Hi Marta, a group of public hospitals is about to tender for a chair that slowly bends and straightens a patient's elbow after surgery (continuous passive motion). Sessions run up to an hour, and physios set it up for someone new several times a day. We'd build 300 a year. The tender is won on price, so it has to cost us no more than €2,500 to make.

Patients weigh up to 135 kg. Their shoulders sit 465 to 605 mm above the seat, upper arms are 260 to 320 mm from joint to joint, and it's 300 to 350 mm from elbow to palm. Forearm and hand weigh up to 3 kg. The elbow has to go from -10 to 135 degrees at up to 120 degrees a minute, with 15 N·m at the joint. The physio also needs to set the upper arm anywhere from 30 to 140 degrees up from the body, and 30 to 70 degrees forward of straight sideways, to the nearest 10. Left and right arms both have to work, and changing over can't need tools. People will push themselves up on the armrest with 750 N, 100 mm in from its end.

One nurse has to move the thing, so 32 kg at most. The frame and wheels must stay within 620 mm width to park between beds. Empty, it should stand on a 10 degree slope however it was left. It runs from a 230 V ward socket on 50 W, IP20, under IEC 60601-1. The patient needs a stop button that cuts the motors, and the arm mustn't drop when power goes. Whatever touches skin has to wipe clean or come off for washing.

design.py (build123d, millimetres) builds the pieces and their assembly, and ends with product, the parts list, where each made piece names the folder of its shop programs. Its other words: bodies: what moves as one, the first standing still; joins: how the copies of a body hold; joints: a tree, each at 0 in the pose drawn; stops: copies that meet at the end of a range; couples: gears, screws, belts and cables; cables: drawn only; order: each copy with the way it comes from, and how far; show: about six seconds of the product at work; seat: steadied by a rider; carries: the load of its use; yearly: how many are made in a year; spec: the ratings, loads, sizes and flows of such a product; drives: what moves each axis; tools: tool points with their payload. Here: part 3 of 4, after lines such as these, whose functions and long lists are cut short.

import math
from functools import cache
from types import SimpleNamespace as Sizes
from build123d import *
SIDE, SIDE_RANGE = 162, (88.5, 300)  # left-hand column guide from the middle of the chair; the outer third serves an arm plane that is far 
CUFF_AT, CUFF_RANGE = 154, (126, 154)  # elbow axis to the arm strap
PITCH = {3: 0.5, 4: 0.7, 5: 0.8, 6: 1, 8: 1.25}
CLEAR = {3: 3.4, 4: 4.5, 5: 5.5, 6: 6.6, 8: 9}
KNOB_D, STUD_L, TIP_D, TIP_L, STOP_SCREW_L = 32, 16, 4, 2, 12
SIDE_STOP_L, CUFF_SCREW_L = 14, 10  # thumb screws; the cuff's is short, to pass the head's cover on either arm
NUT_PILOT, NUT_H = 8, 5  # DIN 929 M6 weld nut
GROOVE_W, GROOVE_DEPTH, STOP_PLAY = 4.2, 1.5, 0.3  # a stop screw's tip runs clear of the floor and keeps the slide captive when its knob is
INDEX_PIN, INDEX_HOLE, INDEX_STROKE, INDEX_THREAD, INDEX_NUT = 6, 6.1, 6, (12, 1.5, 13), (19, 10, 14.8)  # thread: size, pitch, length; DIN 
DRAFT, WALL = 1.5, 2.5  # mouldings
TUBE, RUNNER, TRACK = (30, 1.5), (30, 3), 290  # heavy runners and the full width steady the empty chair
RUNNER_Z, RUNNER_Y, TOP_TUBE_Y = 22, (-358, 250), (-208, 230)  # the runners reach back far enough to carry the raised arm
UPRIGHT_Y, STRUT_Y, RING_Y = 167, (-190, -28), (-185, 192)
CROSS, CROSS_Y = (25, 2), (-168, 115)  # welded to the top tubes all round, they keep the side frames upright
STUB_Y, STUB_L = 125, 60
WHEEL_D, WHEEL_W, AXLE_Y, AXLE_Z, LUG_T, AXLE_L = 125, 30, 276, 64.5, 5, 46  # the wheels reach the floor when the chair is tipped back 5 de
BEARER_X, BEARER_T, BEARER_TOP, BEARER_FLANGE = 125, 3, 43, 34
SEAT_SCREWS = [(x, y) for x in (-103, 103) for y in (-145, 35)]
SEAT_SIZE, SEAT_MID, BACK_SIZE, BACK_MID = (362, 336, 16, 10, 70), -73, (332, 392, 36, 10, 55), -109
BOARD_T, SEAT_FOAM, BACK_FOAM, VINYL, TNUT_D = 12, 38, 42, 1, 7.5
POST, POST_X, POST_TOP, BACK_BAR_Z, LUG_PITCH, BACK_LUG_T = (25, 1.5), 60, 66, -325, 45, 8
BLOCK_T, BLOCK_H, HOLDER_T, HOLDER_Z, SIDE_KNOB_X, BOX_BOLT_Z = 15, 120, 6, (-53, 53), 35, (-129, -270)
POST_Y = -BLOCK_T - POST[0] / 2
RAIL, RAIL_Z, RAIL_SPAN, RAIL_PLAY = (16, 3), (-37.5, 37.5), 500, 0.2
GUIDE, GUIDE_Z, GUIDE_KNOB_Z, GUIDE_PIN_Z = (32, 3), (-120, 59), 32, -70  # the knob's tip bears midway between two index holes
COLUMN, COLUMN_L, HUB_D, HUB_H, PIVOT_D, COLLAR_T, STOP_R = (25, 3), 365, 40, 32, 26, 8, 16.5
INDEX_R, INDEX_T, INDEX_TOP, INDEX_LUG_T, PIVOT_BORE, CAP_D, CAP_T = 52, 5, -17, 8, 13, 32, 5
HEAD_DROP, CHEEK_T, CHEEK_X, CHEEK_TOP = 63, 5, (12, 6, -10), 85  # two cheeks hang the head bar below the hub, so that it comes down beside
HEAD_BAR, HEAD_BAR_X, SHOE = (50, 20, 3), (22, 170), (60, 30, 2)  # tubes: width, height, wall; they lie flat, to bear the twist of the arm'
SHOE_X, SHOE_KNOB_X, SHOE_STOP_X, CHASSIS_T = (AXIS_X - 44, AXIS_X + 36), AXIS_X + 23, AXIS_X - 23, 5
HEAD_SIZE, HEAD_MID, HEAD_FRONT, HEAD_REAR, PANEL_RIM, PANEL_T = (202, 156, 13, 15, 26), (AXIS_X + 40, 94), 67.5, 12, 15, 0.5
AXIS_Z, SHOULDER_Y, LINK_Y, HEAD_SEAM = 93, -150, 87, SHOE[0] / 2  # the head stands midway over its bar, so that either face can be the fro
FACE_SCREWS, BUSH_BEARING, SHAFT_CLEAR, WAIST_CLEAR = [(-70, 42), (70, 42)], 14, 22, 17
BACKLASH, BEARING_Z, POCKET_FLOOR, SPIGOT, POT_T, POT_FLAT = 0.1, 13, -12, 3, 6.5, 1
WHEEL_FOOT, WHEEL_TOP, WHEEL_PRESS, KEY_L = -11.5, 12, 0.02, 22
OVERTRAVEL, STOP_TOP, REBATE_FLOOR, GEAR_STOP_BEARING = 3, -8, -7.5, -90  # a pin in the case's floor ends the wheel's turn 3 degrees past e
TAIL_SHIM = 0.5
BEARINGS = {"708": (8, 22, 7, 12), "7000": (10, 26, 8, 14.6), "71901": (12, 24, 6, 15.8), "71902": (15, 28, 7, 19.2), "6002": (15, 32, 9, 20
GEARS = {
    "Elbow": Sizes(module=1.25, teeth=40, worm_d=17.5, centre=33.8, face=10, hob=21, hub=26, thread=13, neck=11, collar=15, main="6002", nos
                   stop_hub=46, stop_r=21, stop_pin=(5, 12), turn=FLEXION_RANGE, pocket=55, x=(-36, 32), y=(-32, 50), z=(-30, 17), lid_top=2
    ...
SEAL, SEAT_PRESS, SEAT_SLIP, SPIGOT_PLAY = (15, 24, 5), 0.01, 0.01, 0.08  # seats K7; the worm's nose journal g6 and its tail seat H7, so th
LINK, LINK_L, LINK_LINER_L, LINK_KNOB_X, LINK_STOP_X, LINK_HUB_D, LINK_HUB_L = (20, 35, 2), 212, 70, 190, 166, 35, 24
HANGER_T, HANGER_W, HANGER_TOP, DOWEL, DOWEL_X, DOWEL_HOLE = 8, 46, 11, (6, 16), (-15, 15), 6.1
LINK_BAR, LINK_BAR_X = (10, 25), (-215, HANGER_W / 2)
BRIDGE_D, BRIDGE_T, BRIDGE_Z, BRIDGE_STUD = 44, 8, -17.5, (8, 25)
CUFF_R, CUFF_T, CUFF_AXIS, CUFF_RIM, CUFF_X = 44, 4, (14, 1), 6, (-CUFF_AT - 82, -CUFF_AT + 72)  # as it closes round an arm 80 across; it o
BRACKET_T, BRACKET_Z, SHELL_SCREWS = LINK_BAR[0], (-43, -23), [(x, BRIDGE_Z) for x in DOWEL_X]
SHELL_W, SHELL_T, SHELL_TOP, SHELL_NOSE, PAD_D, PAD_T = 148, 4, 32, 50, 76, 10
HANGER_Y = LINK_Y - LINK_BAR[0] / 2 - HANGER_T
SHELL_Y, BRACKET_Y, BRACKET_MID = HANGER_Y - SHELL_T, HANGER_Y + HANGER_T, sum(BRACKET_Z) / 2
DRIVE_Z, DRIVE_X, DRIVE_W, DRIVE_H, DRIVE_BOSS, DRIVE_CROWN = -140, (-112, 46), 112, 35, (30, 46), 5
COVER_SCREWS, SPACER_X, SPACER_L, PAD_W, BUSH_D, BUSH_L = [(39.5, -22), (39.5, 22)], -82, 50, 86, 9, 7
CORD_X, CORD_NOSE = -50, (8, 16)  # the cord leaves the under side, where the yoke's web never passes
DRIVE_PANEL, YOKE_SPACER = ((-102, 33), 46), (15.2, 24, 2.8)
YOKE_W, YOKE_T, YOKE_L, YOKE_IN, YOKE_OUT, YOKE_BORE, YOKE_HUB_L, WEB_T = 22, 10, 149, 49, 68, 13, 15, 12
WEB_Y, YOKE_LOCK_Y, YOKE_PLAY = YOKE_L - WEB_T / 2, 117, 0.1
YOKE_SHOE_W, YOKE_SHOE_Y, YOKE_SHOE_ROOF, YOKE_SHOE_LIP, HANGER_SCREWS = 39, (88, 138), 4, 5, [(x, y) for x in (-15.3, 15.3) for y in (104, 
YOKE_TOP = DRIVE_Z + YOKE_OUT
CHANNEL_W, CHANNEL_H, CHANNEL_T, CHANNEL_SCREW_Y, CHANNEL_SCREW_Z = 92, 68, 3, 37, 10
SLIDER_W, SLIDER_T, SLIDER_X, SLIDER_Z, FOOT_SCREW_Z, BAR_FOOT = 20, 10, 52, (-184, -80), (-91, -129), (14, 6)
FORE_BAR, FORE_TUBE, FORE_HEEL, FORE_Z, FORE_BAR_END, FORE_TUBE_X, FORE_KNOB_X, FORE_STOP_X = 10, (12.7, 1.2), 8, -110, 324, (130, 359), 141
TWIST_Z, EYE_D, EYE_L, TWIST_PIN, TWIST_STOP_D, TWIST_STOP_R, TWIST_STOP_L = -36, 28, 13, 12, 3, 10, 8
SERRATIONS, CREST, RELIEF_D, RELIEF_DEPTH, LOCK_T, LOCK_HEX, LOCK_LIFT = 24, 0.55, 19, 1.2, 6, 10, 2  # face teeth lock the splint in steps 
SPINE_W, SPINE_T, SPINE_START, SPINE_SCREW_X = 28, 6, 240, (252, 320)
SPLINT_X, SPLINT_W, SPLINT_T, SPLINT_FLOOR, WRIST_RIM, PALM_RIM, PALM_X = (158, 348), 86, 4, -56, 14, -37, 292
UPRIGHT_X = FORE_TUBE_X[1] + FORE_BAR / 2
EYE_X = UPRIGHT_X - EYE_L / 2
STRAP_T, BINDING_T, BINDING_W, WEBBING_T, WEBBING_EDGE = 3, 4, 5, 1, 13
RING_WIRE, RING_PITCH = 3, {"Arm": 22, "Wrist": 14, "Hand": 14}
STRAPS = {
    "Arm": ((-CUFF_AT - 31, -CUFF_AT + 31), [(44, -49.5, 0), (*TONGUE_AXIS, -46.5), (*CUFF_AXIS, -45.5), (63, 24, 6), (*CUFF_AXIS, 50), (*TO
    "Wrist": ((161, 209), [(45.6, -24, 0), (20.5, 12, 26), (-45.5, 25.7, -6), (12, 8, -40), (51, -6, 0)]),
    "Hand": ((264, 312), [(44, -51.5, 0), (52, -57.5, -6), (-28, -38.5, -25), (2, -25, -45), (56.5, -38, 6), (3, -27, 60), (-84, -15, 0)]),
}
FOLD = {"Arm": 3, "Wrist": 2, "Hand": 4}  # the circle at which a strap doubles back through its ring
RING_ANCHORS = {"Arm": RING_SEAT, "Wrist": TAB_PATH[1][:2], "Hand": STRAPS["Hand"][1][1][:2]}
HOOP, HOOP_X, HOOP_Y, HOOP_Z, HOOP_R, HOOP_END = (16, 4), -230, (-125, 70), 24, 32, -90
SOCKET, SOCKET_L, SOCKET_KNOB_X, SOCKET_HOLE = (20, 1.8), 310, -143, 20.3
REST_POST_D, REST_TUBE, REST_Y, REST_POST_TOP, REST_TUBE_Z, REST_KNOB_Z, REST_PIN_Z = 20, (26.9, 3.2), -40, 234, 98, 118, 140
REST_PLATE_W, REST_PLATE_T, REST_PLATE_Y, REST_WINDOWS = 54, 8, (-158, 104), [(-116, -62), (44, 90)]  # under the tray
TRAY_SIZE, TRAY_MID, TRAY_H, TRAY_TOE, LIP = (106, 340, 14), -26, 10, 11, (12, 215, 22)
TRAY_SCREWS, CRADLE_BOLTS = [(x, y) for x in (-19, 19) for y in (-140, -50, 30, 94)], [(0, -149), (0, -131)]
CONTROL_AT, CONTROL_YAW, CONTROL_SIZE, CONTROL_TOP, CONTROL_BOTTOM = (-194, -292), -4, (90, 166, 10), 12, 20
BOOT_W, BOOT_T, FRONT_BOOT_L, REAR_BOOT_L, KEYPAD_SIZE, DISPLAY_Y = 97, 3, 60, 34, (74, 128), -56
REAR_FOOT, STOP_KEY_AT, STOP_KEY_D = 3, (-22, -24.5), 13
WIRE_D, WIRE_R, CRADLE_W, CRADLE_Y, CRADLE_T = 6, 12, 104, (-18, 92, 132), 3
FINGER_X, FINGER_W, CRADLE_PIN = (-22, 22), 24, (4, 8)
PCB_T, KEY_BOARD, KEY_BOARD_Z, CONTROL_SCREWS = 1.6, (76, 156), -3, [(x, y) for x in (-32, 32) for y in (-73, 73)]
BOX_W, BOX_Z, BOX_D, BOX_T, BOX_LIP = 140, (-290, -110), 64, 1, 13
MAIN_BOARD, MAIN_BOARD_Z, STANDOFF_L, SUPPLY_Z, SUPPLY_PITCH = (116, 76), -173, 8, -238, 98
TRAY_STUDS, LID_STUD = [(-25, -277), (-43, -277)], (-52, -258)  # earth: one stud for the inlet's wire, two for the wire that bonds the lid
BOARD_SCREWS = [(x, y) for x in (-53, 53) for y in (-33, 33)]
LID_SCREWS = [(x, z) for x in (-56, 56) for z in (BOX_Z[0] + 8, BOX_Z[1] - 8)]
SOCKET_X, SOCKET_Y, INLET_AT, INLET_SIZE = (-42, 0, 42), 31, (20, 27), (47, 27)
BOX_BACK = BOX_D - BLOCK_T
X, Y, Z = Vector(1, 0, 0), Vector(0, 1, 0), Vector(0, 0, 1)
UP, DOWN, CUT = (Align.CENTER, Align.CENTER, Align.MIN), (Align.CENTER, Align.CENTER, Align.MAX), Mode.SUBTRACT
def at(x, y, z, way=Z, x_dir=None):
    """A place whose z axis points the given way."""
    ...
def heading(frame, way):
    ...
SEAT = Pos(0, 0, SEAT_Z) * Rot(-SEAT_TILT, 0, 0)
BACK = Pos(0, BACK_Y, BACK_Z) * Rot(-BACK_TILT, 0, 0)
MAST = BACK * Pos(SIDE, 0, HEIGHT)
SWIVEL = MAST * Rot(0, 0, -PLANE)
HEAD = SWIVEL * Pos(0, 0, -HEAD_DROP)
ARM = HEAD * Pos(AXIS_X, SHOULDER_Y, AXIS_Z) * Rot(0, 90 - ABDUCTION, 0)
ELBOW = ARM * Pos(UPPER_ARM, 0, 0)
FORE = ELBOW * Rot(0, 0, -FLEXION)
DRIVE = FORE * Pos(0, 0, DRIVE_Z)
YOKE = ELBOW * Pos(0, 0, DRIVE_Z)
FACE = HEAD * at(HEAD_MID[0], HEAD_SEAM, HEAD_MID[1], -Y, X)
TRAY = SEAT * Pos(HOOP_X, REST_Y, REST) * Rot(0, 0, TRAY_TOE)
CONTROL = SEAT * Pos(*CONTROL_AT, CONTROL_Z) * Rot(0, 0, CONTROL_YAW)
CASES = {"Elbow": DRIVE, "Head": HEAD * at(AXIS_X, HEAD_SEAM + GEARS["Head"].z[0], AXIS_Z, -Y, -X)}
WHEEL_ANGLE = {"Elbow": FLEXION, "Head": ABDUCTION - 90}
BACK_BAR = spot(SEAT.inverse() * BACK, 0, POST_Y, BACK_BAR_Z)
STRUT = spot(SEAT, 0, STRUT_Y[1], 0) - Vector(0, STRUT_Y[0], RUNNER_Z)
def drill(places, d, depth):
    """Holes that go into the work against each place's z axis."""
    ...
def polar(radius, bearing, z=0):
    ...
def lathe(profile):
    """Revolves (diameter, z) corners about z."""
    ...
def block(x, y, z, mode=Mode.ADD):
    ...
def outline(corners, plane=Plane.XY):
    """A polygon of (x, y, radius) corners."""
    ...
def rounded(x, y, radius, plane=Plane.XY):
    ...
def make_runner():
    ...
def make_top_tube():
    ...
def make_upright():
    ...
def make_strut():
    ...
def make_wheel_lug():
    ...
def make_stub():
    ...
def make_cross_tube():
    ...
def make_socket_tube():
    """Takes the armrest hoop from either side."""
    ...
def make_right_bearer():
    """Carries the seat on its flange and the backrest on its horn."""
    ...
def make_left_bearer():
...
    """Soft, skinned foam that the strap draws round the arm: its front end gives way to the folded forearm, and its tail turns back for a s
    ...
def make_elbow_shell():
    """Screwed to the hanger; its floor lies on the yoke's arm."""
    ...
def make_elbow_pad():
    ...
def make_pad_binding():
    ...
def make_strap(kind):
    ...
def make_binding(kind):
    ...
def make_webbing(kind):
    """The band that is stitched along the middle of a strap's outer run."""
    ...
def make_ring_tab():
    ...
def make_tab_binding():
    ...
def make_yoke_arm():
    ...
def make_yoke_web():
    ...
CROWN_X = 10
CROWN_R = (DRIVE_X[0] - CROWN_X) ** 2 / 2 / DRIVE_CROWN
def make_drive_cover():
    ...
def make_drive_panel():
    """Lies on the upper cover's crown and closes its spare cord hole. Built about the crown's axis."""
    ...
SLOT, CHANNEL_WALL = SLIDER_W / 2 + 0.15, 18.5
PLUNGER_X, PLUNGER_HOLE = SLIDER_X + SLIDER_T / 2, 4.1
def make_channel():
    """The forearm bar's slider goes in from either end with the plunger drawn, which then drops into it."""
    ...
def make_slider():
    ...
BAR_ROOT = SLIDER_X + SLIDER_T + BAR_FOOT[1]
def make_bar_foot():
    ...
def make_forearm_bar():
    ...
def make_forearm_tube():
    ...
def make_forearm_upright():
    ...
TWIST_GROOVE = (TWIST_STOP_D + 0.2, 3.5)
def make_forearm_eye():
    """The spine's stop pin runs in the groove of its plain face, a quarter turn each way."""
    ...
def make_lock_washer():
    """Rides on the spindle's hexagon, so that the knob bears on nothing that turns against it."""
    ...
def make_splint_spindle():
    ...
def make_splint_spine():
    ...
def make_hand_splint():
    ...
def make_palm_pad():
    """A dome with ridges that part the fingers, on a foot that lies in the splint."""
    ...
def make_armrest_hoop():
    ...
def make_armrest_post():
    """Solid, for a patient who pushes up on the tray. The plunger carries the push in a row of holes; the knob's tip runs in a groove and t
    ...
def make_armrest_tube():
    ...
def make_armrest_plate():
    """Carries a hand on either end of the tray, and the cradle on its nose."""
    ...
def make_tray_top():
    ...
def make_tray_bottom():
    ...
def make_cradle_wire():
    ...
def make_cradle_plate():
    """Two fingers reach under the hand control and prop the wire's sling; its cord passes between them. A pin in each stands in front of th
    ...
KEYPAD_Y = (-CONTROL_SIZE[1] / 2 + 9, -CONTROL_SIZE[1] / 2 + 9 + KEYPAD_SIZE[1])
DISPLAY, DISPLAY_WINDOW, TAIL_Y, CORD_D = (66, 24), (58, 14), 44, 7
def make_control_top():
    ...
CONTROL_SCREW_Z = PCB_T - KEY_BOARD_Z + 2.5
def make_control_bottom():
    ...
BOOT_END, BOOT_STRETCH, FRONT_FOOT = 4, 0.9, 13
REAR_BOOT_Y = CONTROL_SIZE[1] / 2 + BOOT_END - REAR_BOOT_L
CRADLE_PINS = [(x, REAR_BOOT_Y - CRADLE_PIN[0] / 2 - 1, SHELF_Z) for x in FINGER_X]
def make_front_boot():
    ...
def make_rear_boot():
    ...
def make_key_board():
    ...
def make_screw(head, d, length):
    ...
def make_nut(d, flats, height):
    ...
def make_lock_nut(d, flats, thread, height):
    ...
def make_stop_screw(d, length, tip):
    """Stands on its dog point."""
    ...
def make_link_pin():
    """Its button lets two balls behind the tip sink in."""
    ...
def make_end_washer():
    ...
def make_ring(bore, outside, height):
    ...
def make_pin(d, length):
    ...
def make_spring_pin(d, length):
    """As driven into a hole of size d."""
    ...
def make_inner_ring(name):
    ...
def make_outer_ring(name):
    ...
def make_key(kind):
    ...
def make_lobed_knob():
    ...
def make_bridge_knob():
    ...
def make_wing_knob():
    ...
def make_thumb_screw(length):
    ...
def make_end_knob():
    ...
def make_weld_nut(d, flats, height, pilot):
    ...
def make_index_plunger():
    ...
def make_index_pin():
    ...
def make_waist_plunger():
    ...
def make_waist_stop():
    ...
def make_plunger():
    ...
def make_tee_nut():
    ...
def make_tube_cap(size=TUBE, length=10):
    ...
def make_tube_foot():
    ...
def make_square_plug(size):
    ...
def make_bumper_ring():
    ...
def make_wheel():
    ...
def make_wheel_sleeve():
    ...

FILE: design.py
def make_strap_ring(kind):
    start, end = STRAPS[kind][0]
    half, reach = RING_PITCH[kind] / 2, (end - start) / 2 + RING_WIRE / 2 + 2
    with BuildPart() as ring:
        with BuildSketch(mode=Mode.PRIVATE) as loop:
            RectangleRounded(2 * reach, 2 * half, 2.5)
        path = loop.sketch.wire()
        with BuildSketch(Plane(path @ 0, z_dir=path % 0)):
            Circle(RING_WIRE / 2)
        sweep(path=path)
    return ring.part


def make_gearmotor(kind):
    """Spur gearhead with its shaft off centre, brush motor, Hall encoder and plug."""
    g = GEARS[kind]
    gearhead, gear_l, can, length = g.motor
    with BuildPart() as motor:
        with Locations((g.offset, 0)):
            Cylinder(gearhead / 2, gear_l, align=DOWN)
            Cylinder(can / 2, length, align=DOWN)
        Cylinder(g.pilot / 2 - 0.02, g.plate[2] - 1, align=UP)
        block((g.offset + can / 2 - 1, g.offset + can / 2 + 3), (-6, 6), (-length + 14, -length + 22))
        drill([(0, 0, g.plate[2])], g.motor_shaft[0] + 0.1, g.plate[2] + 10)
        drill([(x, y, 0) for x, y in motor_points(g)], g.screw, 8)
    return motor.part


def make_gearmotor_shaft(kind):
    g = GEARS[kind]
    d, length = g.motor_shaft
    with BuildPart() as shaft:
        lathe([(0, -10), (d - 0.02, -10), (d - 0.02, length - 0.4), (d - 0.8, length), (0, length)])
        block((d / 2 - 0.5, d), (-d, d), (g.plate[2] + 3, length), CUT)
    return shaft.part


def make_potentiometer(kind):
    g = GEARS[kind]
    across, lug = g.pot
    with BuildPart() as pot:
        Cylinder(across / 2, POT_T, align=UP)
        extrude(rounded((-4, 4), (-lug - 4, lug + 4), 3.5), 2)
        block((-across / 2 - 4, 0), (-4, 4), (0, POT_T - 0.5))
        drill([(0, 0, POT_T)], BEARINGS[g.main][0] + 5.2, POT_T)
        drill([(0, s * lug, 2) for s in (-1, 1)], CLEAR[3], 2)
    return pot.part


def make_pot_rotor(kind):
    g = GEARS[kind]
    bore = BEARINGS[g.main][0]
    with BuildPart() as rotor:
        add(make_ring(bore - 0.03, bore + 5, POT_T))
        block((pot_flat(g), bore / 2), (-bore / 3, bore / 3), (0, POT_T))
    return rotor.part


def make_cord_elbow():
    """Moulded onto its cord; its barb snaps into a cover."""
    height, reach = CORD_NOSE
    with BuildPart() as grommet:
        lathe([(0, -WALL - 2.5), (BUSH_D - 1, -WALL - 2.5), (BUSH_D + 1.4, -WALL), (BUSH_D, -WALL), (BUSH_D, 0), (BUSH_D + 4, 0), (BUSH_D + 4, height + 3), (BUSH_D, height + 5), (0, height + 5)])
        with Locations(at(0, 0, height, X)):
            Cone(4.5, 3.5, reach, align=UP)
    return grommet.part


def make_cord_grip(cord, neck, length):
    """Moulded onto its cord; its neck is caught in the seam of two shells."""
    with BuildPart() as grip:
        lathe([(cord, -WALL - 2), (neck + 3, -WALL - 2), (neck + 3, -WALL), (neck, -WALL), (neck, 0), (neck + 3, 0), (cord + 3, length), (cord, length)])
    return grip.part


def make_clinch_nut():
    with BuildPart() as nut:
        lathe([(3, -0.9), (4.2, -0.9), (4.2, 0), (6.3, 0), (6.3, 1.5), (3, 1.5)])
    return nut.part


def make_power_supply():
    with BuildPart() as supply:
        extrude(rounded((-43, 43), (-26, 26), 2), 30)
        extrude(rounded((-SUPPLY_PITCH / 2 - 5, SUPPLY_PITCH / 2 + 5), (-10, 10), 3), 2)
        drill([(s * SUPPLY_PITCH / 2, 0, 2) for s in (-1, 1)], CLEAR[3], 2)
    return supply.part


def make_mains_inlet():
    """IEC 60320 C14 with a two-pole switch and a drawer for two fuses."""
    w, h = INLET_SIZE
    with BuildPart() as inlet:
        extrude(rounded((-w / 2 - 2, w / 2 + 2), (-h / 2 - 2, h / 2 + 2), 2), 3)
        block((0.1 - w / 2, w / 2 - 0.1), (0.1 - h / 2, h / 2 - 0.1), (-24, 0))
        for s in (-1, 1):
            extrude(outline([(s * (w / 2 - 0.1), -BOX_T, 0), (s * (w / 2 + 0.5), -BOX_T, 0), (s * (w / 2 - 0.1), -8, 0)], Plane.XZ), 5, both=True)
        block((-21, -5), (-12, 12), (-14, 3), CUT)
        block((10, 21), (-9, 9), (3, 6))
    return inlet.part


def make_panel_socket():
    with BuildPart() as socket:
        lathe([(0, -10), (16, -10), (16, 0), (19, 0), (19, 1.5), (15, 1.5), (15, 8), (0, 8)])
    return socket.part


def make_cord_plug():
    with BuildPart() as plug:
        lathe([(15, 2), (18, 2), (18, 11), (15, 12), (14, 28), (10, 34), (0, 34), (0, 8), (15, 8)])
    return plug.part


def make_keypad():
    with BuildPart() as keypad:
        extrude(rounded((-KEYPAD_SIZE[0] / 2, KEYPAD_SIZE[0] / 2), KEYPAD_Y, 4), PANEL_T)
        with BuildSketch(Plane.XY.offset(PANEL_T)):
            with Locations((0, 4)), GridLocations(22, 19, 3, 4):
                RectangleRounded(16, 12, 3)
        extrude(amount=0.5)
        with Locations((*STOP_KEY_AT, PANEL_T)):
            Box(18, 14, 1, align=UP, mode=CUT)
        drill([(*STOP_KEY_AT, PANEL_T)], STOP_KEY_D + 0.6, PANEL_T)
        with Locations((0, DISPLAY_Y, 0)):
            Box(*DISPLAY_WINDOW, 4 * PANEL_T, mode=CUT)
    return keypad.part


def make_stop_key():
    top = CONTROL_TOP - KEY_BOARD_Z + 2
    with BuildPart() as key:
        Box(7, 9, 7, align=UP)
        lathe([(0, 7), (4, 7), (4, 9), (STOP_KEY_D, 9), (STOP_KEY_D, top - 0.8), (STOP_KEY_D - 2, top), (0, top)])
    return key.part


def make_display():
    with BuildPart() as display:
        Box(*DISPLAY, CONTROL_TOP - WALL - KEY_BOARD_Z - 0.5, align=UP)
        Box(DISPLAY_WINDOW[0] - 0.6, DISPLAY_WINDOW[1] - 0.6, CONTROL_TOP - KEY_BOARD_Z - 0.2, align=UP)
    return display.part


# ---- Places
SIDES = (-1, 1)
SEAT_PAD = SEAT * Pos(0, SEAT_MID, BEARER_TOP + BOARD_T)
BACK_PAD = BACK * at(0, -BLOCK_T - POST[0] - BOARD_T, BACK_MID, -Y, X)
GUIDES = [BACK * Pos(x, 0, 0) for x in (SIDE, SIDE - RAIL_SPAN)]
MAIN_PCB = BACK * at(0, STANDOFF_L - BLOCK_T, MAIN_BOARD_Z, Y, X)
REST_FOOT = SEAT * Pos(HOOP_X, REST_Y, 0)
REAR_FACE = FACE * Rot(0, 180, 0)
COVERS = [DRIVE, DRIVE * Rot(180, 0, 0)]
YOKE_ARMS = [YOKE, YOKE * Rot(0, 180, 0)]
WHEELS = {kind: case * Rot(0, 0, WHEEL_ANGLE[kind]) for kind, case in CASES.items()}
WORMS = {kind: case * worm_axis(GEARS[kind]) * Rot(0, 0, GEARS[kind].teeth * (WHEEL_ANGLE[kind] - 90)) for kind, case in CASES.items()}
MOTORS = {kind: case * worm_axis(GEARS[kind], GEARS[kind].x[0] - GEARS[kind].plate[2]) for kind, case in CASES.items()}
BUSH = COVERS[1] * Pos(CORD_X, 0, DRIVE_H - (CORD_X - CROWN_X) ** 2 / 2 / CROWN_R) * Rot(0, 0, 180)
HEAD_BUSH, SADDLE, TWIST = FACE * head_bush(), ELBOW * Pos(-CUFF_AT, 0, 0), FORE * at(EYE_X + EYE_L, 0, TWIST_Z, X, Z)
WAIST_STOP = CASES["Head"] * at(WAIST_AT.X, WAIST_AT.Y, GEARS["Head"].z[0], -Z)

ALONG_HEAD, ALONG_LINK, BRIDGE = HEAD * at(0, 0, 0, X, Y), ARM * at(0, LINK_Y, 0, X, Y), ELBOW * at(0, BRACKET_Y + BRACKET_T, BRIDGE_Z, Y)
CLICKS = [DRIVE * at(PLUNGER_X, CHANNEL_WALL, 0, Y, Z), ELBOW * at(YOKE_SHOE_W / 2, YOKE_LOCK_Y, YOKE_TOP - YOKE_T / 2, X, Y)]
PLUNGERS = [*[guide * at(0, GUIDE[0] / 2 + INDEX_NUT[1], GUIDE_PIN_Z, Y) for guide in GUIDES], SWIVEL * Pos(-INDEX_R, 0, INDEX_SEAT),
            REST_FOOT * at(-REST_TUBE[0] / 2 - INDEX_NUT[1], 0, REST_PIN_Z, -X)]
PLUGS = [BACK * Pos(x, SOCKET_Y, BOX_Z[1]) for x in SOCKET_X]
SUPPLY = BACK * at(0, BOX_T - BLOCK_T, SUPPLY_Z, Y, X)
INLET = BACK * at(*INLET_AT, BOX_Z[0], -Z, X)
EARTHS = [BACK * at(x, -BLOCK_T, z, Y, X) for x, z in TRAY_STUDS] + [BACK * at(LID_STUD[0], BOX_BACK + BOX_T, LID_STUD[1], -Y, X)]
GRIP_AT = CONTROL * at(0, CONTROL_SIZE[1] / 2, 0, Y)
# Each clamp: its place on the axis of the tube, half the tube's width, and how far out the tip of its knob or stop screw stands.
CLAMPS = {
    "socket": (SEAT * at(SOCKET_KNOB_X, HOOP_Y[0], HOOP_Z, -Z), SOCKET[0] / 2, HOOP[0] / 2),
    "spare socket": (SEAT * at(-SOCKET_KNOB_X, HOOP_Y[0], HOOP_Z, -Z), SOCKET[0] / 2, None),
    "rest": (REST_FOOT * at(0, 0, REST_KNOB_Z, -Y), REST_TUBE[0] / 2, REST_POST_D / 2 - GROOVE_DEPTH),
    "height": (GUIDES[0] * at(0, 0, GUIDE_KNOB_Z, Y), GUIDE[0] / 2, COLUMN[0] / 2 - GROOVE_DEPTH),
    "spare height": (GUIDES[1] * at(0, 0, GUIDE_KNOB_Z, Y), GUIDE[0] / 2, GUIDE[0] / 2 + NUT_H - STUD_L),  # idle, screwed home
    "shoe stop": (HEAD * at(SHOE_STOP_X, 0, 0, Y), None, HEAD_BAR[0] / 2 - GROOVE_DEPTH + STOP_PLAY),
    "shoe": (HEAD * at(SHOE_KNOB_X, 0, 0, -Z), SHOE[1] / 2, HEAD_BAR[1] / 2),
    "link": (ARM * at(LINK_KNOB_X, LINK_Y, 0, Y), LINK[0] / 2, LINK_BAR[0] / 2 - GROOVE_DEPTH),
    "forearm": (FORE * at(FORE_KNOB_X, 0, FORE_Z, Z, X), FORE_TUBE[0] / 2, FORE_BAR / 2),
    "side": (BACK * at(SIDE_KNOB_X, 0, RAIL_Z[1], Y), None, RAIL[0] / 2),
    "side limit": (BACK * at(SIDE_STOPS[0][0], 0, SIDE_STOPS[0][1], Y), None, BLOCK_T + HOLDER_T - SIDE_STOP_L),  # screwed home
    "cuff": (SADDLE * at(0, BRACKET_Y + BRACKET_T, BRACKET_MID, Y), None, -GROOVE_DEPTH),
    "link stop": (ARM * at(LINK_STOP_X, LINK_Y, 0, Y), LINK[0] / 2, LINK_BAR[0] / 2 - GROOVE_DEPTH + STOP_PLAY),
    "forearm stop": (FORE * at(FORE_STOP_X, 0, FORE_Z, Y, X), FORE_TUBE[0] / 2, FORE_BAR / 2 - GROOVE_DEPTH + STOP_PLAY),
}
WELD_NUTS = [name for name, clamp in CLAMPS.items() if clamp[1]]
STOP_SCREWS = [name for name in CLAMPS if name.endswith("stop")]
KNOBS = [name for name, clamp in CLAMPS.items() if clamp[2] is not None and name not in ["forearm", "cuff", "side limit", *STOP_SCREWS]]


def tip_place(name):
    return CLAMPS[name][0] * Pos(0, 0, CLAMPS[name][2])


def ring_place(frame, kind):
    """Its outer bar lies in the bottom of the strap's fold."""
    (start, end), path = STRAPS[kind]
    anchor, fold = (Vector((start + end) / 2, *point[:2]) for point in (RING_ANCHORS[kind], path[FOLD[kind]]))
    middle = fold + (anchor - fold).normalized() * (RING_WIRE + RING_PITCH[kind] / 2)
    return frame * at(*middle, X.cross(fold - anchor), X)


def key_places(kind):
    g = GEARS[kind]
    return [WHEELS[kind] * at(s * (BEARINGS[g.main][0] / 2 - g.key / 2 - 0.5), 0, KEY_Z, s * X, Z) for s in SIDES]


def gear_stop_place(kind):
    g = GEARS[kind]
    return CASES[kind] * Pos(polar(g.stop_r, GEAR_STOP_BEARING, STOP_TOP - g.stop_pin[1]))


def main_bearings(kind):
    return [CASES[kind] * Pos(0, 0, z) for z in (-BEARING_Z - BEARINGS[GEARS[kind].main][2], BEARING_Z)]


def binding_places(frame, kind):
    start, end = STRAPS[kind][0]
    return [frame * Pos(x, 0, 0) for x in (start, end - BINDING_W)]


if __name__ == "__main__":
    head, elbow = GEARS["Head"], GEARS["Elbow"]
    runner = make_runner()
    top_tube = make_top_tube()
    upright = make_upright()
    strut = make_strut()
    wheel_lug = make_wheel_lug()
    stub = make_stub()
    tube_foot = make_tube_foot()
    tube_cap = make_tube_cap()
    bumper_ring = make_bumper_ring()
    wheel_sleeve = make_wheel_sleeve()
    wheel = make_wheel()
    cross_tube = make_cross_tube()
    socket_tube = make_socket_tube()
    tee_nut = make_tee_nut()
    back_lug = make_back_lug()
    back_post = make_back_post()
    rail_block = make_rail_block()
    clinch_nut = make_clinch_nut()
    panel_socket = make_panel_socket()
    cord_plug = make_cord_plug()
    weld_nut = make_weld_nut(6, 11, NUT_H, NUT_PILOT)
    index_nut = make_weld_nut(INDEX_THREAD[0], *INDEX_NUT)
    index_plunger = make_index_plunger()
    index_pin = make_index_pin()
    head_key = make_key("Head")
    elbow_key = make_key("Elbow")
    lobed_knob = make_lobed_knob()
    rail = make_rail()
    column_guide = make_column_guide()
    guide_liner = make_guide_liner()
    head_cheek = make_head_cheek()
    shoe_liner = make_shoe_liner()
    link_liner = make_link_liner()
    spring_plunger = make_plunger()
    tab_binding = make_tab_binding()
    yoke_arm = make_yoke_arm()
    drive_cover = make_drive_cover()
    arm_binding = make_binding("Arm")
    wrist_binding = make_binding("Wrist")
    hand_binding = make_binding("Hand")
    strap_ring = make_strap_ring("Wrist")
    assembly = Compound(children=[
        *[at(s * TRACK, 0, RUNNER_Z, Y, X) * runner for s in SIDES],  # Runner
        *[SEAT * at(s * TRACK, 0, 0, Y, X) * top_tube for s in SIDES],  # Top tube
        *[Pos(s * TRACK, UPRIGHT_Y, RUNNER_Z) * upright for s in SIDES],  # Upright
        *[at(s * TRACK, STRUT_Y[0], RUNNER_Z, STRUT, X) * strut for s in SIDES],  # Strut
        *[at(s * TRACK, AXLE_Y, AXLE_Z, X, Y) * wheel_lug for s in SIDES],  # Wheel lug
        *[at(s * TRACK, STUB_Y, RUNNER_Z, -s * X, Y) * stub for s in SIDES],  # Stub
        *[at(s * TRACK, y, RUNNER_Z, Y * y, -X * y) * tube_foot for s in SIDES for y in RUNNER_Y],  # Foot
        *[SEAT * at(s * TRACK, y, 0, Y * y) * tube_cap for s in SIDES for y in TOP_TUBE_Y],  # Tube cap
        *[SEAT * at(s * TRACK, y, 0, Y) * bumper_ring for s in SIDES for y in RING_Y],  # Bumper ring
        *[at(s * (TRACK - LUG_T / 2), AXLE_Y, AXLE_Z, -s * X) * wheel_sleeve for s in SIDES],  # Wheel sleeve
        *[at(s * (TRACK - LUG_T / 2 - AXLE_L + WHEEL_W / 2 + 0.2), AXLE_Y, AXLE_Z, X) * wheel for s in SIDES],  # Wheel
        *[at(s * (TRACK - LUG_T / 2 - AXLE_L), AXLE_Y, AXLE_Z, -s * X) * make_ring(8.4, 16, 1.6) for s in SIDES],  # Axle washer
        *[at(s * (TRACK - LUG_T / 2 - AXLE_L - 1.6), AXLE_Y, AXLE_Z, -s * X) * make_screw("button", 8, 65) for s in SIDES],  # Axle bolt
        *[at(s * (TRACK + LUG_T / 2), AXLE_Y, AXLE_Z, s * X) * make_lock_nut(8, 13, 6.8, 9.2) for s in SIDES],  # Axle nut
        *[SEAT * at(0, y, 0, X, Y) * cross_tube for y in CROSS_Y],  # Cross tube
        *[SEAT * at(0, y, HOOP_Z, X, -Z) * socket_tube for y in HOOP_Y],  # Socket tube
        SEAT * make_right_bearer(),  # Right bearer-1
        SEAT * make_left_bearer(),  # Left bearer-1
        SEAT_PAD * make_seat_board(),  # Seat board-1
        SEAT_PAD * make_seat_foam(),  # Seat foam-1
        SEAT_PAD * make_seat_cover(),  # Seat cover-1
        BACK_PAD * make_back_board(),  # Back board-1
        BACK_PAD * make_back_foam(),  # Back foam-1
        BACK_PAD * make_back_cover(),  # Back cover-1
        *[place * tee_nut for place in [SEAT_PAD * Pos(x, y - SEAT_MID) for x, y in SEAT_SCREWS] + [BACK_PAD * Pos(x, z - BACK_MID) for x, z in BACK_BOLTS]],  # Tee nut
        *[SEAT * at(x, y, BEARER_TOP - BEARER_T, -Z) * make_screw("button", 6, 16) for x, y in SEAT_SCREWS],  # Seat screw
        BACK * at(0, POST_Y, BACK_BAR_Z, X) * make_back_bar(),  # Back bar-1
        *[SEAT * at(s * (BACK_BAR_END + BACK_LUG_T / 2), BACK_BAR.Y, BACK_BAR.Z, X, Y) * back_lug for s in SIDES],  # Back lug
        *[SEAT * at(s * BEARER_X, BACK_BAR.Y, BACK_BAR.Z - drop, s * X) * make_screw("button", 8, 12) for s in SIDES for drop in (0, LUG_PITCH)],  # Lug bolt
        *[BACK * Pos(s * POST_X, POST_Y, 0) * back_post for s in SIDES],  # Back post
        *[BACK * Pos(s * POST_X, POST_Y, POST_TOP) * make_square_plug(POST) for s in SIDES],  # Post plug
        *[BACK * at(s * POST_X, 0, 0, -half * X, Z) * rail_block for half in SIDES for s in SIDES],  # Rail block
        BACK * at(0, BLOCK_T + HOLDER_T, 0, -Y, X) * make_holder_plate(),  # Holder plate-1
        *[BACK * at(x, BLOCK_T + HOLDER_T, z, Y) * make_screw("button", 6, 70) for x, z in BACK_BOLTS[:4]],  # Holder bolt
        BACK * make_box_tray(),  # Box tray-1
        BACK * make_box_lid(),  # Box lid-1
        *[BACK * at(x, BOX_T - BLOCK_T, z, Y) * make_screw("button", 6, 35) for x, z in BACK_BOLTS[4:]],  # Box bolt
        *[BACK * at(x, BOX_BACK - BOX_T, z, -Y) * clinch_nut for x, z in LID_SCREWS],  # Clinch nut
        *[BACK * at(x, BOX_BACK + BOX_T, z, Y) * make_screw("button", 3, 6) for x, z in LID_SCREWS],  # Box lid screw
        *[MAIN_PCB * Pos(x, y, -STANDOFF_L) * make_ring(3, 4.2, STANDOFF_L) for x, y in BOARD_SCREWS],  # Standoff
        MAIN_PCB * make_controller_board(),  # Controller board-1
        *[MAIN_PCB * Pos(x, y, PCB_T) * make_screw("button", 3, 6) for x, y in BOARD_SCREWS],  # Board screw
        SUPPLY * make_power_supply(),  # Power supply-1
        *[SUPPLY * Pos(s * SUPPLY_PITCH / 2, 0, -BOX_T) * make_pin(3, 8) for s in SIDES],  # Supply stud
        *[SUPPLY * Pos(s * SUPPLY_PITCH / 2, 0, 2) * make_nut(3, 5.5, 2.4) for s in SIDES],  # Supply nut
        INLET * make_mains_inlet(),  # Mains inlet-1
        *[place * make_pin(4, 12) for place in EARTHS],  # Earth stud
        *[place * Pos(0, 0, BOX_T) * make_ring(4.3, 9, 1) for place in EARTHS],  # Earth terminal
        *[place * Pos(0, 0, BOX_T + 1) * make_ring(4.3, 8, 0.5) for place in EARTHS],  # Earth washer
        *[place * Pos(0, 0, BOX_T + 1.5) * make_nut(4, 7, 3.2) for place in EARTHS],  # Earth nut
        *[place * panel_socket for place in PLUGS],  # Panel socket
        *[place * Pos(0, 0, -BOX_T - 3) * make_nut(16, 19, 3) for place in PLUGS],  # Socket nut
        *[place * cord_plug for place in PLUGS],  # Cord plug
        *[CLAMPS[name][0] * Pos(0, 0, CLAMPS[name][1]) * weld_nut for name in WELD_NUTS],  # Weld nut
        *[tip_place(name) * lobed_knob for name in KNOBS],  # Lobed knob
        tip_place("forearm") * make_wing_knob(),  # Wing knob-1
        tip_place("cuff") * make_thumb_screw(CUFF_SCREW_L),  # Thumb screw-1
        *[tip_place(name) * make_stop_screw(6, STOP_SCREW_L, (TIP_D, 3)) for name in STOP_SCREWS],  # Stop screw
        tip_place("side limit") * make_thumb_screw(SIDE_STOP_L),  # Side stop-1
        *[place * Pos(0, 0, -INDEX_NUT[1]) * index_nut for place in PLUNGERS[:2] + PLUNGERS[3:]],  # Index nut
        *[place * index_plunger for place in PLUNGERS],  # Index plunger
        *[place * index_pin for place in PLUNGERS],  # Index pin
        *[place * rail for place in [GUIDES[1] * at(0, 0, RAIL_Z[0], X, Z), GUIDES[0] * at(0, 0, RAIL_Z[1], -X, -Z)]],  # Rail
        *[place * column_guide for place in GUIDES],  # Column guide
        *[place * at(0, 0, z, Z * z) * guide_liner for place in GUIDES for z in GUIDE_Z],  # Guide liner
        MAST * make_column(),  # Column-1
        MAST * at(0, 0, COLUMN_TOP - COLUMN_L, -Z) * make_tube_cap(COLUMN),  # Column plug-1
        MAST * make_swivel_pivot(),  # Swivel pivot-1
        MAST * Rot(0, 0, STOP_BEARING) * Pos(STOP_R, 0, COLUMN_TOP) * make_spring_pin(STOP_D, STOP_L),  # Swivel stop-1
        MAST * Pos(0, 0, INDEX_TOP) * make_index_plate(),  # Index plate-1
        MAST * Pos(0, 0, PIVOT_TOP) * make_end_washer(),  # Swivel washer-1
        MAST * Pos(0, 0, PIVOT_TOP + CAP_T) * make_screw("sunk", 6, 16),  # Swivel screw-1
        SWIVEL * make_swivel_hub(),  # Swivel hub-1
        SWIVEL * Pos(0, 0, INDEX_SEAT) * make_index_lug(),  # Index lug-1
        *[HEAD * at(0, s * (HUB_D + CHEEK_T) / 2, 0, -Y, X) * head_cheek for s in SIDES],  # Head cheek
        ALONG_HEAD * make_head_bar(),  # Head bar-1
        ALONG_HEAD * Pos(0, 0, HEAD_BAR_X[1]) * make_square_plug(HEAD_BAR),  # Bar plug-1
        HEAD * make_lifting_handle(),  # Lifting handle-1
        ALONG_HEAD * make_head_shoe(),  # Head shoe-1
        *[ALONG_HEAD * Rot(0, 0, turn) * shoe_liner for turn in (0, 180)],  # Shoe liner
        HEAD * make_head_chassis(),  # Head chassis-1
        *[HEAD * at(x, HEAD_SEAM + CHASSIS_T, z, Y) * make_screw("button", 5, 14) for x, z in CHASSIS_SCREWS],  # Chassis screw
        *[FACE * Pos(x, y) * make_nut(4, 7, HEAD_FRONT - WALL) for x, y in FACE_SCREWS],  # Head spacer
        FACE * make_head_front_cover(),  # Head front cover-1
        REAR_FACE * make_head_rear_cover(),  # Head rear cover-1
        FACE * Pos(0, 0, HEAD_FRONT - PANEL_T) * make_head_panel(),  # Head panel-1
        REAR_FACE * Pos(0, 0, HEAD_REAR - PANEL_T) * make_head_rear_panel(),  # Head rear panel-1
        *[face * Pos(x, y, z) * make_screw("button", 4, 16) for face, z in [(FACE, HEAD_FRONT), (REAR_FACE, CHASSIS_T + 2)] for x, y in FACE_SCREWS],  # Head cover screw
        HEAD_BUSH * make_cord_grip(5, BUSH_D, BUSH_L),  # Cord bush-1
        CASES["Head"] * make_head_gear_case(),  # Head gear case-1
        CASES["Head"] * make_gear_lid("Head"),  # Head gear lid-1
        *[CASES["Head"] * Pos(x, y, head.lid_top) * make_screw("cap", head.screw, 2 * head.screw + 8) for x, y in lid_points(head)],  # Head lid screw
        WHEELS["Head"] * make_output_shaft("Head"),  # Head shaft-1
        WHEELS["Head"] * make_worm_wheel("Head"),  # Head worm wheel-1
        *[place * head_key for place in key_places("Head")],  # Head key
        gear_stop_place("Head") * make_spring_pin(*head.stop_pin),  # Head stop pin-1
        WAIST_STOP * make_waist_plunger(),  # Waist plunger-1
        WAIST_STOP * make_waist_stop(),  # Waist stop-1
        WHEELS["Head"] * Pos(0, 0, WHEEL_TOP) * make_ring(BEARINGS[head.main][0], BEARINGS[head.main][0] + 5, 1),  # Head shim-1
        *[place * make_inner_ring(head.main) for place in main_bearings("Head")],  # Head main inner
        *[place * make_outer_ring(head.main) for place in main_bearings("Head")],  # Head main outer
        WORMS["Head"] * make_worm("Head"),  # Head worm-1
        WORMS["Head"] * at(head.motor_shaft[0] / 2 + 4.5, 0, set_screw_z(head), X) * make_screw("set", 4, 5),  # Head set screw-1
        WORMS["Head"] * Pos(0, 0, head.nose_x) * make_inner_ring(head.nose),  # Head nose inner-1
        WORMS["Head"] * Pos(0, 0, head.nose_x) * make_outer_ring(head.nose),  # Head nose outer-1
        WORMS["Head"] * Pos(0, 0, tail_x(head)) * make_inner_ring(head.tail),  # Head tail inner-1
        WORMS["Head"] * Pos(0, 0, tail_x(head)) * make_outer_ring(head.tail),  # Head tail outer-1
        WORMS["Head"] * Pos(0, 0, head.x[0]) * make_ring(head.shim, BEARINGS[head.tail][1], TAIL_SHIM),  # Head tail shim-1
        MOTORS["Head"] * make_gearmotor("Head"),  # Head gearmotor-1
        WORMS["Head"] * Pos(0, 0, head.x[0] - head.plate[2]) * make_gearmotor_shaft("Head"),  # Head gearmotor shaft-1
        MOTORS["Head"] * make_motor_plate("Head"),  # Head motor plate-1
        *[MOTORS["Head"] * Pos(x, y, head.plate[2]) * make_screw("sunk", head.screw, 2 * head.plate[2]) for x, y in motor_points(head)],  # Head motor screw
        *[MOTORS["Head"] * at(x, y, 0, -Z) * make_screw("cap", head.screw, 2 * head.plate[2]) for x, y in plate_points(head)],  # Head plate screw
        CASES["Head"] * Pos(0, 0, head.lid_top) * make_potentiometer("Head"),  # Head potentiometer-1
        WHEELS["Head"] * Pos(0, 0, head.lid_top) * make_pot_rotor("Head"),  # Head pot rotor-1
        *[CASES["Head"] * Pos(0, s * head.pot[1], head.lid_top + 2) * make_screw("button", 3, 8) for s in SIDES],  # Head pot screw
        CASES["Elbow"] * make_elbow_gear_case(),  # Elbow gear case-1
        CASES["Elbow"] * make_gear_lid("Elbow"),  # Elbow gear lid-1
        *[CASES["Elbow"] * Pos(x, y, elbow.lid_top) * make_screw("cap", elbow.screw, 2 * elbow.screw + 8) for x, y in lid_points(elbow)],  # Elbow lid screw
        WHEELS["Elbow"] * make_output_shaft("Elbow"),  # Elbow shaft-1
        WHEELS["Elbow"] * make_worm_wheel("Elbow"),  # Elbow worm wheel-1
        *[place * elbow_key for place in key_places("Elbow")],  # Elbow key
        gear_stop_place("Elbow") * make_spring_pin(*elbow.stop_pin),  # Elbow stop pin-1
        WHEELS["Elbow"] * Pos(0, 0, WHEEL_TOP) * make_ring(BEARINGS[elbow.main][0], BEARINGS[elbow.main][0] + 5, 1),  # Elbow shim-1
        *[place * make_inner_ring(elbow.main) for place in main_bearings("Elbow")],  # Elbow main inner
        *[place * make_outer_ring(elbow.main) for place in main_bearings("Elbow")],  # Elbow main outer
        WORMS["Elbow"] * make_worm("Elbow"),  # Elbow worm-1
        WORMS["Elbow"] * at(elbow.motor_shaft[0] / 2 + 4.5, 0, set_screw_z(elbow), X) * make_screw("set", 4, 5),  # Elbow set screw-1
        WORMS["Elbow"] * Pos(0, 0, elbow.nose_x) * make_inner_ring(elbow.nose),  # Elbow nose inner-1
        WORMS["Elbow"] * Pos(0, 0, elbow.nose_x) * make_outer_ring(elbow.nose),  # Elbow nose outer-1
        WORMS["Elbow"] * Pos(0, 0, tail_x(elbow)) * make_inner_ring(elbow.tail),  # Elbow tail inner-1
        WORMS["Elbow"] * Pos(0, 0, tail_x(elbow)) * make_outer_ring(elbow.tail),  # Elbow tail outer-1
        WORMS["Elbow"] * Pos(0, 0, elbow.x[0]) * make_ring(elbow.shim, BEARINGS[elbow.tail][1], TAIL_SHIM),  # Elbow tail shim-1
        MOTORS["Elbow"] * make_gearmotor("Elbow"),  # Elbow gearmotor-1
        WORMS["Elbow"] * Pos(0, 0, elbow.x[0] - elbow.plate[2]) * make_gearmotor_shaft("Elbow"),  # Elbow gearmotor shaft-1
        MOTORS["Elbow"] * make_motor_plate("Elbow"),  # Elbow motor plate-1
        *[MOTORS["Elbow"] * Pos(x, y, elbow.plate[2]) * make_screw("sunk", elbow.screw, 2 * elbow.plate[2]) for x, y in motor_points(elbow)],  # Elbow motor screw
        *[MOTORS["Elbow"] * at(x, y, 0, -Z) * make_screw("cap", elbow.screw, 2 * elbow.plate[2]) for x, y in plate_points(elbow)],  # Elbow plate screw
        CASES["Elbow"] * Pos(0, 0, elbow.lid_top) * make_potentiometer("Elbow"),  # Elbow potentiometer-1
        WHEELS["Elbow"] * Pos(0, 0, elbow.lid_top) * make_pot_rotor("Elbow"),  # Elbow pot rotor-1
        *[CASES["Elbow"] * Pos(0, s * elbow.pot[1], elbow.lid_top + 2) * make_screw("button", 3, 8) for s in SIDES],  # Elbow pot screw
        DRIVE * Pos(0, 0, elbow.z[0] + 2) * make_ring(*SEAL),  # Shaft seal-1
        ARM * at(0, LINK_Y, 0, Y, Z) * make_link_hub(),  # Link hub-1
        ARM * Pos(0, LINK_Y, LINK_HUB_D / 2) * make_link_pin(),  # Link pin-1
        ALONG_LINK * make_link_tube(),  # Link tube-1
        *[ALONG_LINK * Rot(0, 0, turn) * link_liner for turn in (0, 180)],  # Link liner
        ELBOW * at(0, LINK_Y, 0, X, Y) * make_link_bar(),  # Link bar-1
        ELBOW * make_hanger(),  # Hanger-1
        *[ELBOW * at(x, HANGER_Y, z, Y) * make_pin(*DOWEL) for x, z in DOWELS],  # Hanger dowel
        BRIDGE * make_bridge_plate(),  # Bridge plate-1
        BRIDGE * Pos(0, 0, BRIDGE_T) * make_bridge_knob(),  # Bridge knob-1
        ELBOW * Pos(0, 0, YOKE_TOP) * make_yoke_shoe(),  # Yoke shoe-1
        *[ELBOW * Pos(x, y, HANGER_FOOT + HANGER_T) * make_screw("sunk", 4, 20) for x, y in HANGER_SCREWS],  # Hanger screw
        ELBOW * at(0, BRACKET_Y, BRACKET_MID, X, Y) * make_cuff_bracket(),  # Cuff bracket-1
        SADDLE * make_cuff_saddle(),  # Cuff saddle-1
        ELBOW * Pos(0, *CUFF_AXIS) * make_cuff(),  # Cuff-1
        ELBOW * make_elbow_shell(),  # Elbow shell-1
        *[ELBOW * at(x, SHELL_Y, z, -Y) * make_screw("sunk", 4, 12) for x, z in SHELL_SCREWS],  # Shell screw
        ELBOW * Pos(0, 0, YOKE_TOP + SHELL_T) * make_elbow_pad(),  # Elbow pad-1
        ELBOW * Pos(0, 0, YOKE_TOP + SHELL_T) * make_pad_binding(),  # Pad binding-1
        *[place * yoke_arm for place in YOKE_ARMS],  # Yoke arm
        YOKE * Pos(0, WEB_Y, 0) * make_yoke_web(),  # Yoke web-1
        *[place * at(-YOKE_W / 2, 0, YOKE_PIN_Z, X) * make_spring_pin(5, YOKE_W) for place in YOKE_ARMS],  # Yoke pin
        *[place * Pos(0, WEB_Y, YOKE_OUT) * make_screw("sunk", 5, 20) for place in YOKE_ARMS],  # Web screw
        *[place * drive_cover for place in COVERS],  # Drive cover
        BUSH * make_cord_elbow(),  # Cord elbow-1

        DRIVE * at(CROWN_X, 0, DRIVE_H - CROWN_R, -Z, Y) * make_drive_panel(),  # Drive panel-1
        *[place * Pos(0, 0, DRIVE_BOSS[1] + 0.1) * make_ring(*YOKE_SPACER) for place in YOKE_ARMS],  # Yoke spacer
        DRIVE * Pos(SPACER_X, 0, -SPACER_L / 2) * make_nut(3, 5.5, SPACER_L),  # Drive spacer-1
        *[place * Pos(*hole) * make_screw("button", 3, 8) for place in COVERS for hole in [(x, y, elbow.z[1] + 2) for x, y in COVER_SCREWS] + [(SPACER_X, 0, SPACER_L / 2 + 2.5)]],  # Drive cover screw
        DRIVE * make_channel(),  # Channel-1
        *[DRIVE * at(DRIVE_X[1] + CHANNEL_T, s * CHANNEL_SCREW_Y, 0, X) * make_screw("button", 4, 10) for s in SIDES],  # Flange screw
        *[DRIVE * at(SLIDER_X, 0, s * CHANNEL_SCREW_Z, X) * make_screw("sunk", 4, 12) for s in SIDES],  # Channel screw
        FORE * at(SLIDER_X, 0, 0, X, Y) * make_slider(),  # Slider-1
        *[place * spring_plunger for place in CLICKS],  # Plunger
        FORE * at(SLIDER_X + SLIDER_T, 0, 0, X, Y) * make_bar_foot(),  # Bar foot-1
        *[FORE * at(BAR_ROOT, 0, z, X) * make_screw("button", 5, 14) for z in FOOT_SCREW_Z],  # Foot screw
        FORE * at(0, 0, FORE_Z, X, Z) * make_forearm_bar(),  # Forearm bar-1
        FORE * at(0, 0, FORE_Z, X, Z) * make_forearm_tube(),  # Forearm tube-1
        FORE * Pos(UPRIGHT_X, 0, 0) * make_forearm_upright(),  # Forearm upright-1
        TWIST * make_forearm_eye(),  # Forearm eye-1
        TWIST * Rot(180, 0, 0) * make_lock_washer(),  # Lock washer-1
        FORE * at(EYE_X + TWIST_GROOVE[1] - 0.5, 0, TWIST_Z + TWIST_STOP_R, -X) * make_spring_pin(TWIST_STOP_D, TWIST_STOP_L),  # Twist stop-1
        FORE * at(EYE_X, 0, TWIST_Z, X, Z) * make_splint_spindle(),  # Splint spindle-1
        TWIST * Pos(0, 0, LOCK_T) * make_end_knob(),  # End knob-1
        FORE * make_splint_spine(),  # Splint spine-1
        FORE * make_hand_splint(),  # Hand splint-1
        *[FORE * Pos(x, 0, SPLINT_FLOOR + SPLINT_T) * make_screw("sunk", 4, 8) for x in SPINE_SCREW_X],  # Splint screw
        FORE * Pos(PALM_X, 0, PALM_RIM) * make_palm_pad(),  # Palm pad-1
        ELBOW * make_strap("Arm"),  # Arm strap-1
        ELBOW * make_webbing("Arm"),  # Arm webbing-1
        *[place * arm_binding for place in binding_places(ELBOW, "Arm")],  # Arm binding
        FORE * make_strap("Wrist"),  # Wrist strap-1
        FORE * make_webbing("Wrist"),  # Wrist webbing-1
        *[place * wrist_binding for place in binding_places(FORE, "Wrist")],  # Wrist binding
        FORE * make_strap("Hand"),  # Hand strap-1
        FORE * make_webbing("Hand"),  # Hand webbing-1
        *[place * hand_binding for place in binding_places(FORE, "Hand")],  # Hand binding
        ring_place(ELBOW, "Arm") * make_strap_ring("Arm"),  # Arm ring-1
        *[ring_place(FORE, kind) * strap_ring for kind in ("Wrist", "Hand")],  # Strap ring
        FORE * make_ring_tab(),  # Ring tab-1
        *[place * tab_binding for place in binding_places(FORE, "Wrist")],  # Tab binding
        SEAT * Pos(0, 0, HOOP_Z) * make_armrest_hoop(),  # Armrest hoop-1
        REST_FOOT * make_armrest_post(),  # Armrest post-1
        REST_FOOT * make_armrest_tube(),  # Armrest tube-1
        TRAY * make_armrest_plate(),  # Armrest plate-1
        TRAY * Pos(0, 0, TRAY_H) * Rot(0, 180, 0) * make_tray_bottom(),  # Tray bottom-1
        TRAY * Pos(0, 0, TRAY_H) * make_tray_top(),  # Tray top-1
        *[TRAY * at(x, y, -REST_PLATE_T, -Z) * make_screw("pan", 3.5, 22) for x, y in TRAY_SCREWS],  # Tray screw
        CONTROL * make_cradle_plate(),  # Cradle plate-1
        CONTROL * make_cradle_wire(),  # Cradle wire-1
        *[CONTROL * Pos(place) * Pos(0, 0, -CRADLE_T) * make_spring_pin(*CRADLE_PIN) for place in CRADLE_PINS],  # Cradle pin
        *[TRAY * at(x, y, -REST_PLATE_T - CRADLE_T, -Z) * make_screw("button", 6, 8) for x, y in CRADLE_BOLTS],  # Cradle bolt
        CONTROL * make_control_top(),  # Control top-1
        CONTROL * Rot(0, 180, 0) * make_control_bottom(),  # Control bottom-1
        CONTROL * Pos(0, 0, KEY_BOARD_Z - PCB_T) * make_key_board(),  # Key board-1
        CONTROL * Pos(0, DISPLAY_Y, KEY_BOARD_Z) * make_display(),  # Display-1
        CONTROL * Pos(0, 0, CONTROL_TOP - PANEL_T) * make_keypad(),  # Keypad-1
        CONTROL * Pos(*STOP_KEY_AT, KEY_BOARD_Z) * make_stop_key(),  # Stop key-1
        *[CONTROL * at(x, y, -CONTROL_SCREW_Z, -Z) * make_screw("pan", 2.9, 13) for x, y in CONTROL_SCREWS],  # Control screw
        GRIP_AT * make_cord_grip(4, CORD_D, 18),  # Cord grip-1
        CONTROL * at(0, FRONT_BOOT_L - BOOT_END - CONTROL_SIZE[1] / 2, 0, -Y, X) * make_front_boot(),  # Front boot-1
        CONTROL * at(0, REAR_BOOT_Y, 0, Y, -X) * make_rear_boot(),  # Rear boot-1
    ])


# ---- The product
def copies(name, *numbers):
    return [f"{name}-{n}" for n in numbers or (1,)]


def first(name, count):
    return copies(name, *range(1, count + 1))


def each(*names):
    return [f"{name}-1" for name in names]


def knob(name):
    return f"Lobed knob-{KNOBS.index(name) + 1}"


def weld_nut(name):
    return f"Weld nut-{WELD_NUTS.index(name) + 1}"


def stop_screw(name):
    return f"Stop screw-{STOP_SCREWS.index(name + ' stop') + 1}"


def plunger(n):
    return [f"Index plunger-{n}", f"Index pin-{n}"]


def made(names, material, finish):
    return {name: {"folder": name.lower().replace(" ", "_"), "material": material, "finish": finish} for name in names.split(", ")}


def standard(names, code):
    return {name: {"bought": code, **({"finish": "stainless steel"} if code.startswith(("ISO7380", "ISO10642")) else {})} for name in names.split(", ")}


def unit(names, title, material, finish, grams, *threads):
    return {name: {"bought": title, "material": material, "finish": finish, "grams": weight, **({"threads": list(threads)} if threads else {})}
            for name, weight in zip(names.split(", "), grams if isinstance(grams, tuple) else [grams])}


def thread(male, d, start, end, pitch=None, x=0, y=0):
    return {"male": male, "d": d, "pitch": pitch or PITCH[d], "from": [x, y, start], "to": [x, y, end]}


def put(names, frame=Location(), way=Z, distance=60, **more):
    return {"put": [names] if isinstance(names, str) else names, "from": list(heading(frame, way)), "travel": distance, **more}


def group(name, steps):
    return {"group": name, "steps": steps}


def in_turn(names, frame, ways, distance):
    return [put(name, frame, way, distance) for name, way in zip(names, ways)]


def wound(*names):
    # Straps are sewn flat with their bindings, then threaded through their rings
    return [{"put": [name], "in_place": "wound"} for name in names]


def clamp_step(name, copy):
    return put(copy, CLAMPS[name][0], Z, 25)


def joint(name, kind, on, moves, frame, axis, limits=None, **more):
    return {"name": name, "type": kind, "on": on, "moves": moves, "at": list(frame.position), "axis": list(heading(frame, axis)), **({"range": list(limits)} if limits else {}), **more}


STEEL, STRONG, STAINLESS, HARD, ALUMINIUM = "mild steel S235", "structural steel S355", "stainless steel 304", "stainless steel 420", "aluminium 6061-T6"
WHITE, TEAL, BEIGE = "#f2f0ec plastic", "#56b09a plastic", "#d9cdb8 fabric"
BEARING_GRAMS = {"708": (3, 9), "7000": (5, 14), "71901": (3, 8), "71902": (5, 10)}
INDEX_UNIT = "spring-loaded indexing plunger M12 x 1.5, hardened pin 6, stroke 6"
WAIST_UNIT = "spring-loaded indexing plunger M8 x 1, hardened pin 5, stroke 5"


def gear_pieces(kind, motor, grams):
    g = GEARS[kind]
    bore = BEARINGS[g.main][0]
    return {
        **made(f"{kind} gear case, {kind} gear lid, {kind} motor plate", ALUMINIUM, "aluminium"),
        **made(f"{kind} worm wheel", "phosphor bronze", "bronze"),
        **made(f"{kind} worm", "case-hardening steel 16MnCr5", "steel"),
        **made(f"{kind} shaft", "alloy steel 42CrMo4", "blackened steel"),
        **standard(f"{kind} main inner, {kind} main outer", f"BEARING {g.main}"),
        **{name: entry for place, size in (("nose", g.nose), ("tail", g.tail)) for name, entry in unit(
            f"{kind} {place} inner, {kind} {place} outer", "angular-contact ball bearing {} AC, {} x {} x {}".format(size, *BEARINGS[size]), "bearing steel 100Cr6", "steel", BEARING_GRAMS[size]).items()},
        **unit(f"{kind} stop pin", "coiled spring pin ISO 8748 {} x {}".format(*g.stop_pin), HARD, "steel", round(0.005 * g.stop_pin[0] ** 2 * g.stop_pin[1], 1)),
        **standard(f"{kind} lid screw", f"ISO4762 M{g.screw}x{2 * g.screw + 8}"),
        **standard(f"{kind} plate screw", f"ISO4762 M{g.screw}x{2 * g.plate[2]}"),
        **standard(f"{kind} motor screw", f"ISO10642 M{g.screw}x{2 * g.plate[2]}"),
        **standard(f"{kind} set screw", "ISO4026 M4x5"),
        **standard(f"{kind} pot screw", "ISO7380 M3x8"),
        **unit(f"{kind} key", f"parallel key DIN 6885 A {g.key} x {g.key} x {KEY_L}", "steel", "steel", round(0.007 * g.key ** 2 * KEY_L, 1)),
        **unit(f"{kind} shim", f"shim ring DIN 988 {bore} x {bore + 5} x 1", "steel", "steel", 1),
        **unit(f"{kind} tail shim", f"shim ring DIN 988 {g.shim} x {BEARINGS[g.tail][1]} x {TAIL_SHIM}", "steel", "steel", 1),
        **unit(f"{kind} gearmotor", motor, "steel", "zinc steel", grams, *[thread(False, g.screw, 0, -8, x=x, y=y) for x, y in motor_points(g)]),
        **unit(f"{kind} gearmotor shaft", motor, "steel", "steel", round(0.006 * g.motor_shaft[0] ** 2 * (g.motor_shaft[1] + 10))),
        **unit(f"{kind} potentiometer, {kind} pot rotor", f"hollow-shaft potentiometer 5 kOhm, 340 degrees, {bore} mm bore with flat", "plastic", "black plastic", (10, 2)),
    }


def gear_fixed(kind):
    return (each(*[f"{kind} {name}" for name in ("gear case", "gear lid", "motor plate", "gearmotor", "potentiometer", "nose outer", "tail outer", "tail shim", "stop pin")])
            + [copy for name, count in (("lid screw", 4), ("plate screw", 4), ("motor screw", 4), ("pot screw", 2), ("main outer", 2)) for copy in first(f"{kind} {name}", count)])


def gear_output(kind):
    return each(*[f"{kind} {name}" for name in ("shaft", "worm wheel", "shim", "pot rotor")]) + first(f"{kind} main inner", 2) + first(f"{kind} key", 2)


def gear_input(kind):
    return each(*[f"{kind} {name}" for name in ("worm", "gearmotor shaft", "set screw", "nose inner", "tail inner")])


def gear_joins(kind):
    pairs = [("main inner-1", "shaft-1"), ("main inner-2", "shaft-1"), ("main outer-1", "gear case-1"), ("main outer-2", "gear lid-1"), ("worm wheel-1", "shaft-1"), ("tail inner-1", "worm-1"),
             ("nose outer-1", "gear case-1"), ("stop pin-1", "gear case-1"), ("pot rotor-1", "shaft-1")]
    return [[f"{kind} {a}", f"{kind} {b}", "press"] for a, b in pairs]


def gear_steps(kind, before=()):
    """The worm and its motor screw into mesh as a cartridge, and come out the same way for service while the lid stays on."""
    g, case, n = GEARS[kind], CASES[kind], lambda name, k=1: f"{kind} {name}-{k}"
    return [
        group(f"{kind} worm unit", [put(n("worm")), put([n("tail inner"), n("tail outer")], case, -X, 15)]),
        group(f"{kind} cartridge", [put([n("gearmotor"), n("gearmotor shaft")]), put(n("motor plate"), case, X, 35), put(first(f"{kind} motor screw", 4), case, X, 20),
                                    put(n("tail shim"), case, X, 25), put(f"@{kind} worm unit", case, X, 30), put(n("set screw"), WORMS[kind], X, 15)]),
        group(f"{kind} shaft unit", [put(n("shaft")), *in_turn(first(f"{kind} key", 2), WHEELS[kind], (-X, X), 15), put(n("worm wheel"), case, Z, 90), put(n("shim"), case, Z, 80),
                                     put([n("main inner", 2), n("main outer", 2)], case, Z, 80), put([n("main inner"), n("main outer")], case, -Z, 70)]),
        group(f"{kind} gearbox", [put(n("gear case")), *before, put(n("stop pin"), case, Z, 45), put([n("nose inner"), n("nose outer")], case, -X, 80), put(f"@{kind} shaft unit", case, Z, 110),
                                  put(n("gear lid"), case, Z, 80), put(first(f"{kind} lid screw", 4), case, Z, 25),
                                  put(f"@{kind} cartridge", case, -X, 80, lead=lead(g), at=list(WORMS[kind].position)), put(first(f"{kind} plate screw", 4), case, -X, 14),
                                  put([n("potentiometer"), n("pot rotor")], case, Z, 60), put(first(f"{kind} pot screw", 2), case, Z, 15)]),
    ]


def side_frame(n, s):
    return group(f"side frame {n}", [put(f"Runner-{n}"), put(f"Upright-{n}"), put(f"Strut-{n}"), put(f"Top tube-{n}"), put(f"Wheel lug-{n}", way=Y), put(f"Stub-{n}", way=-s * X)])
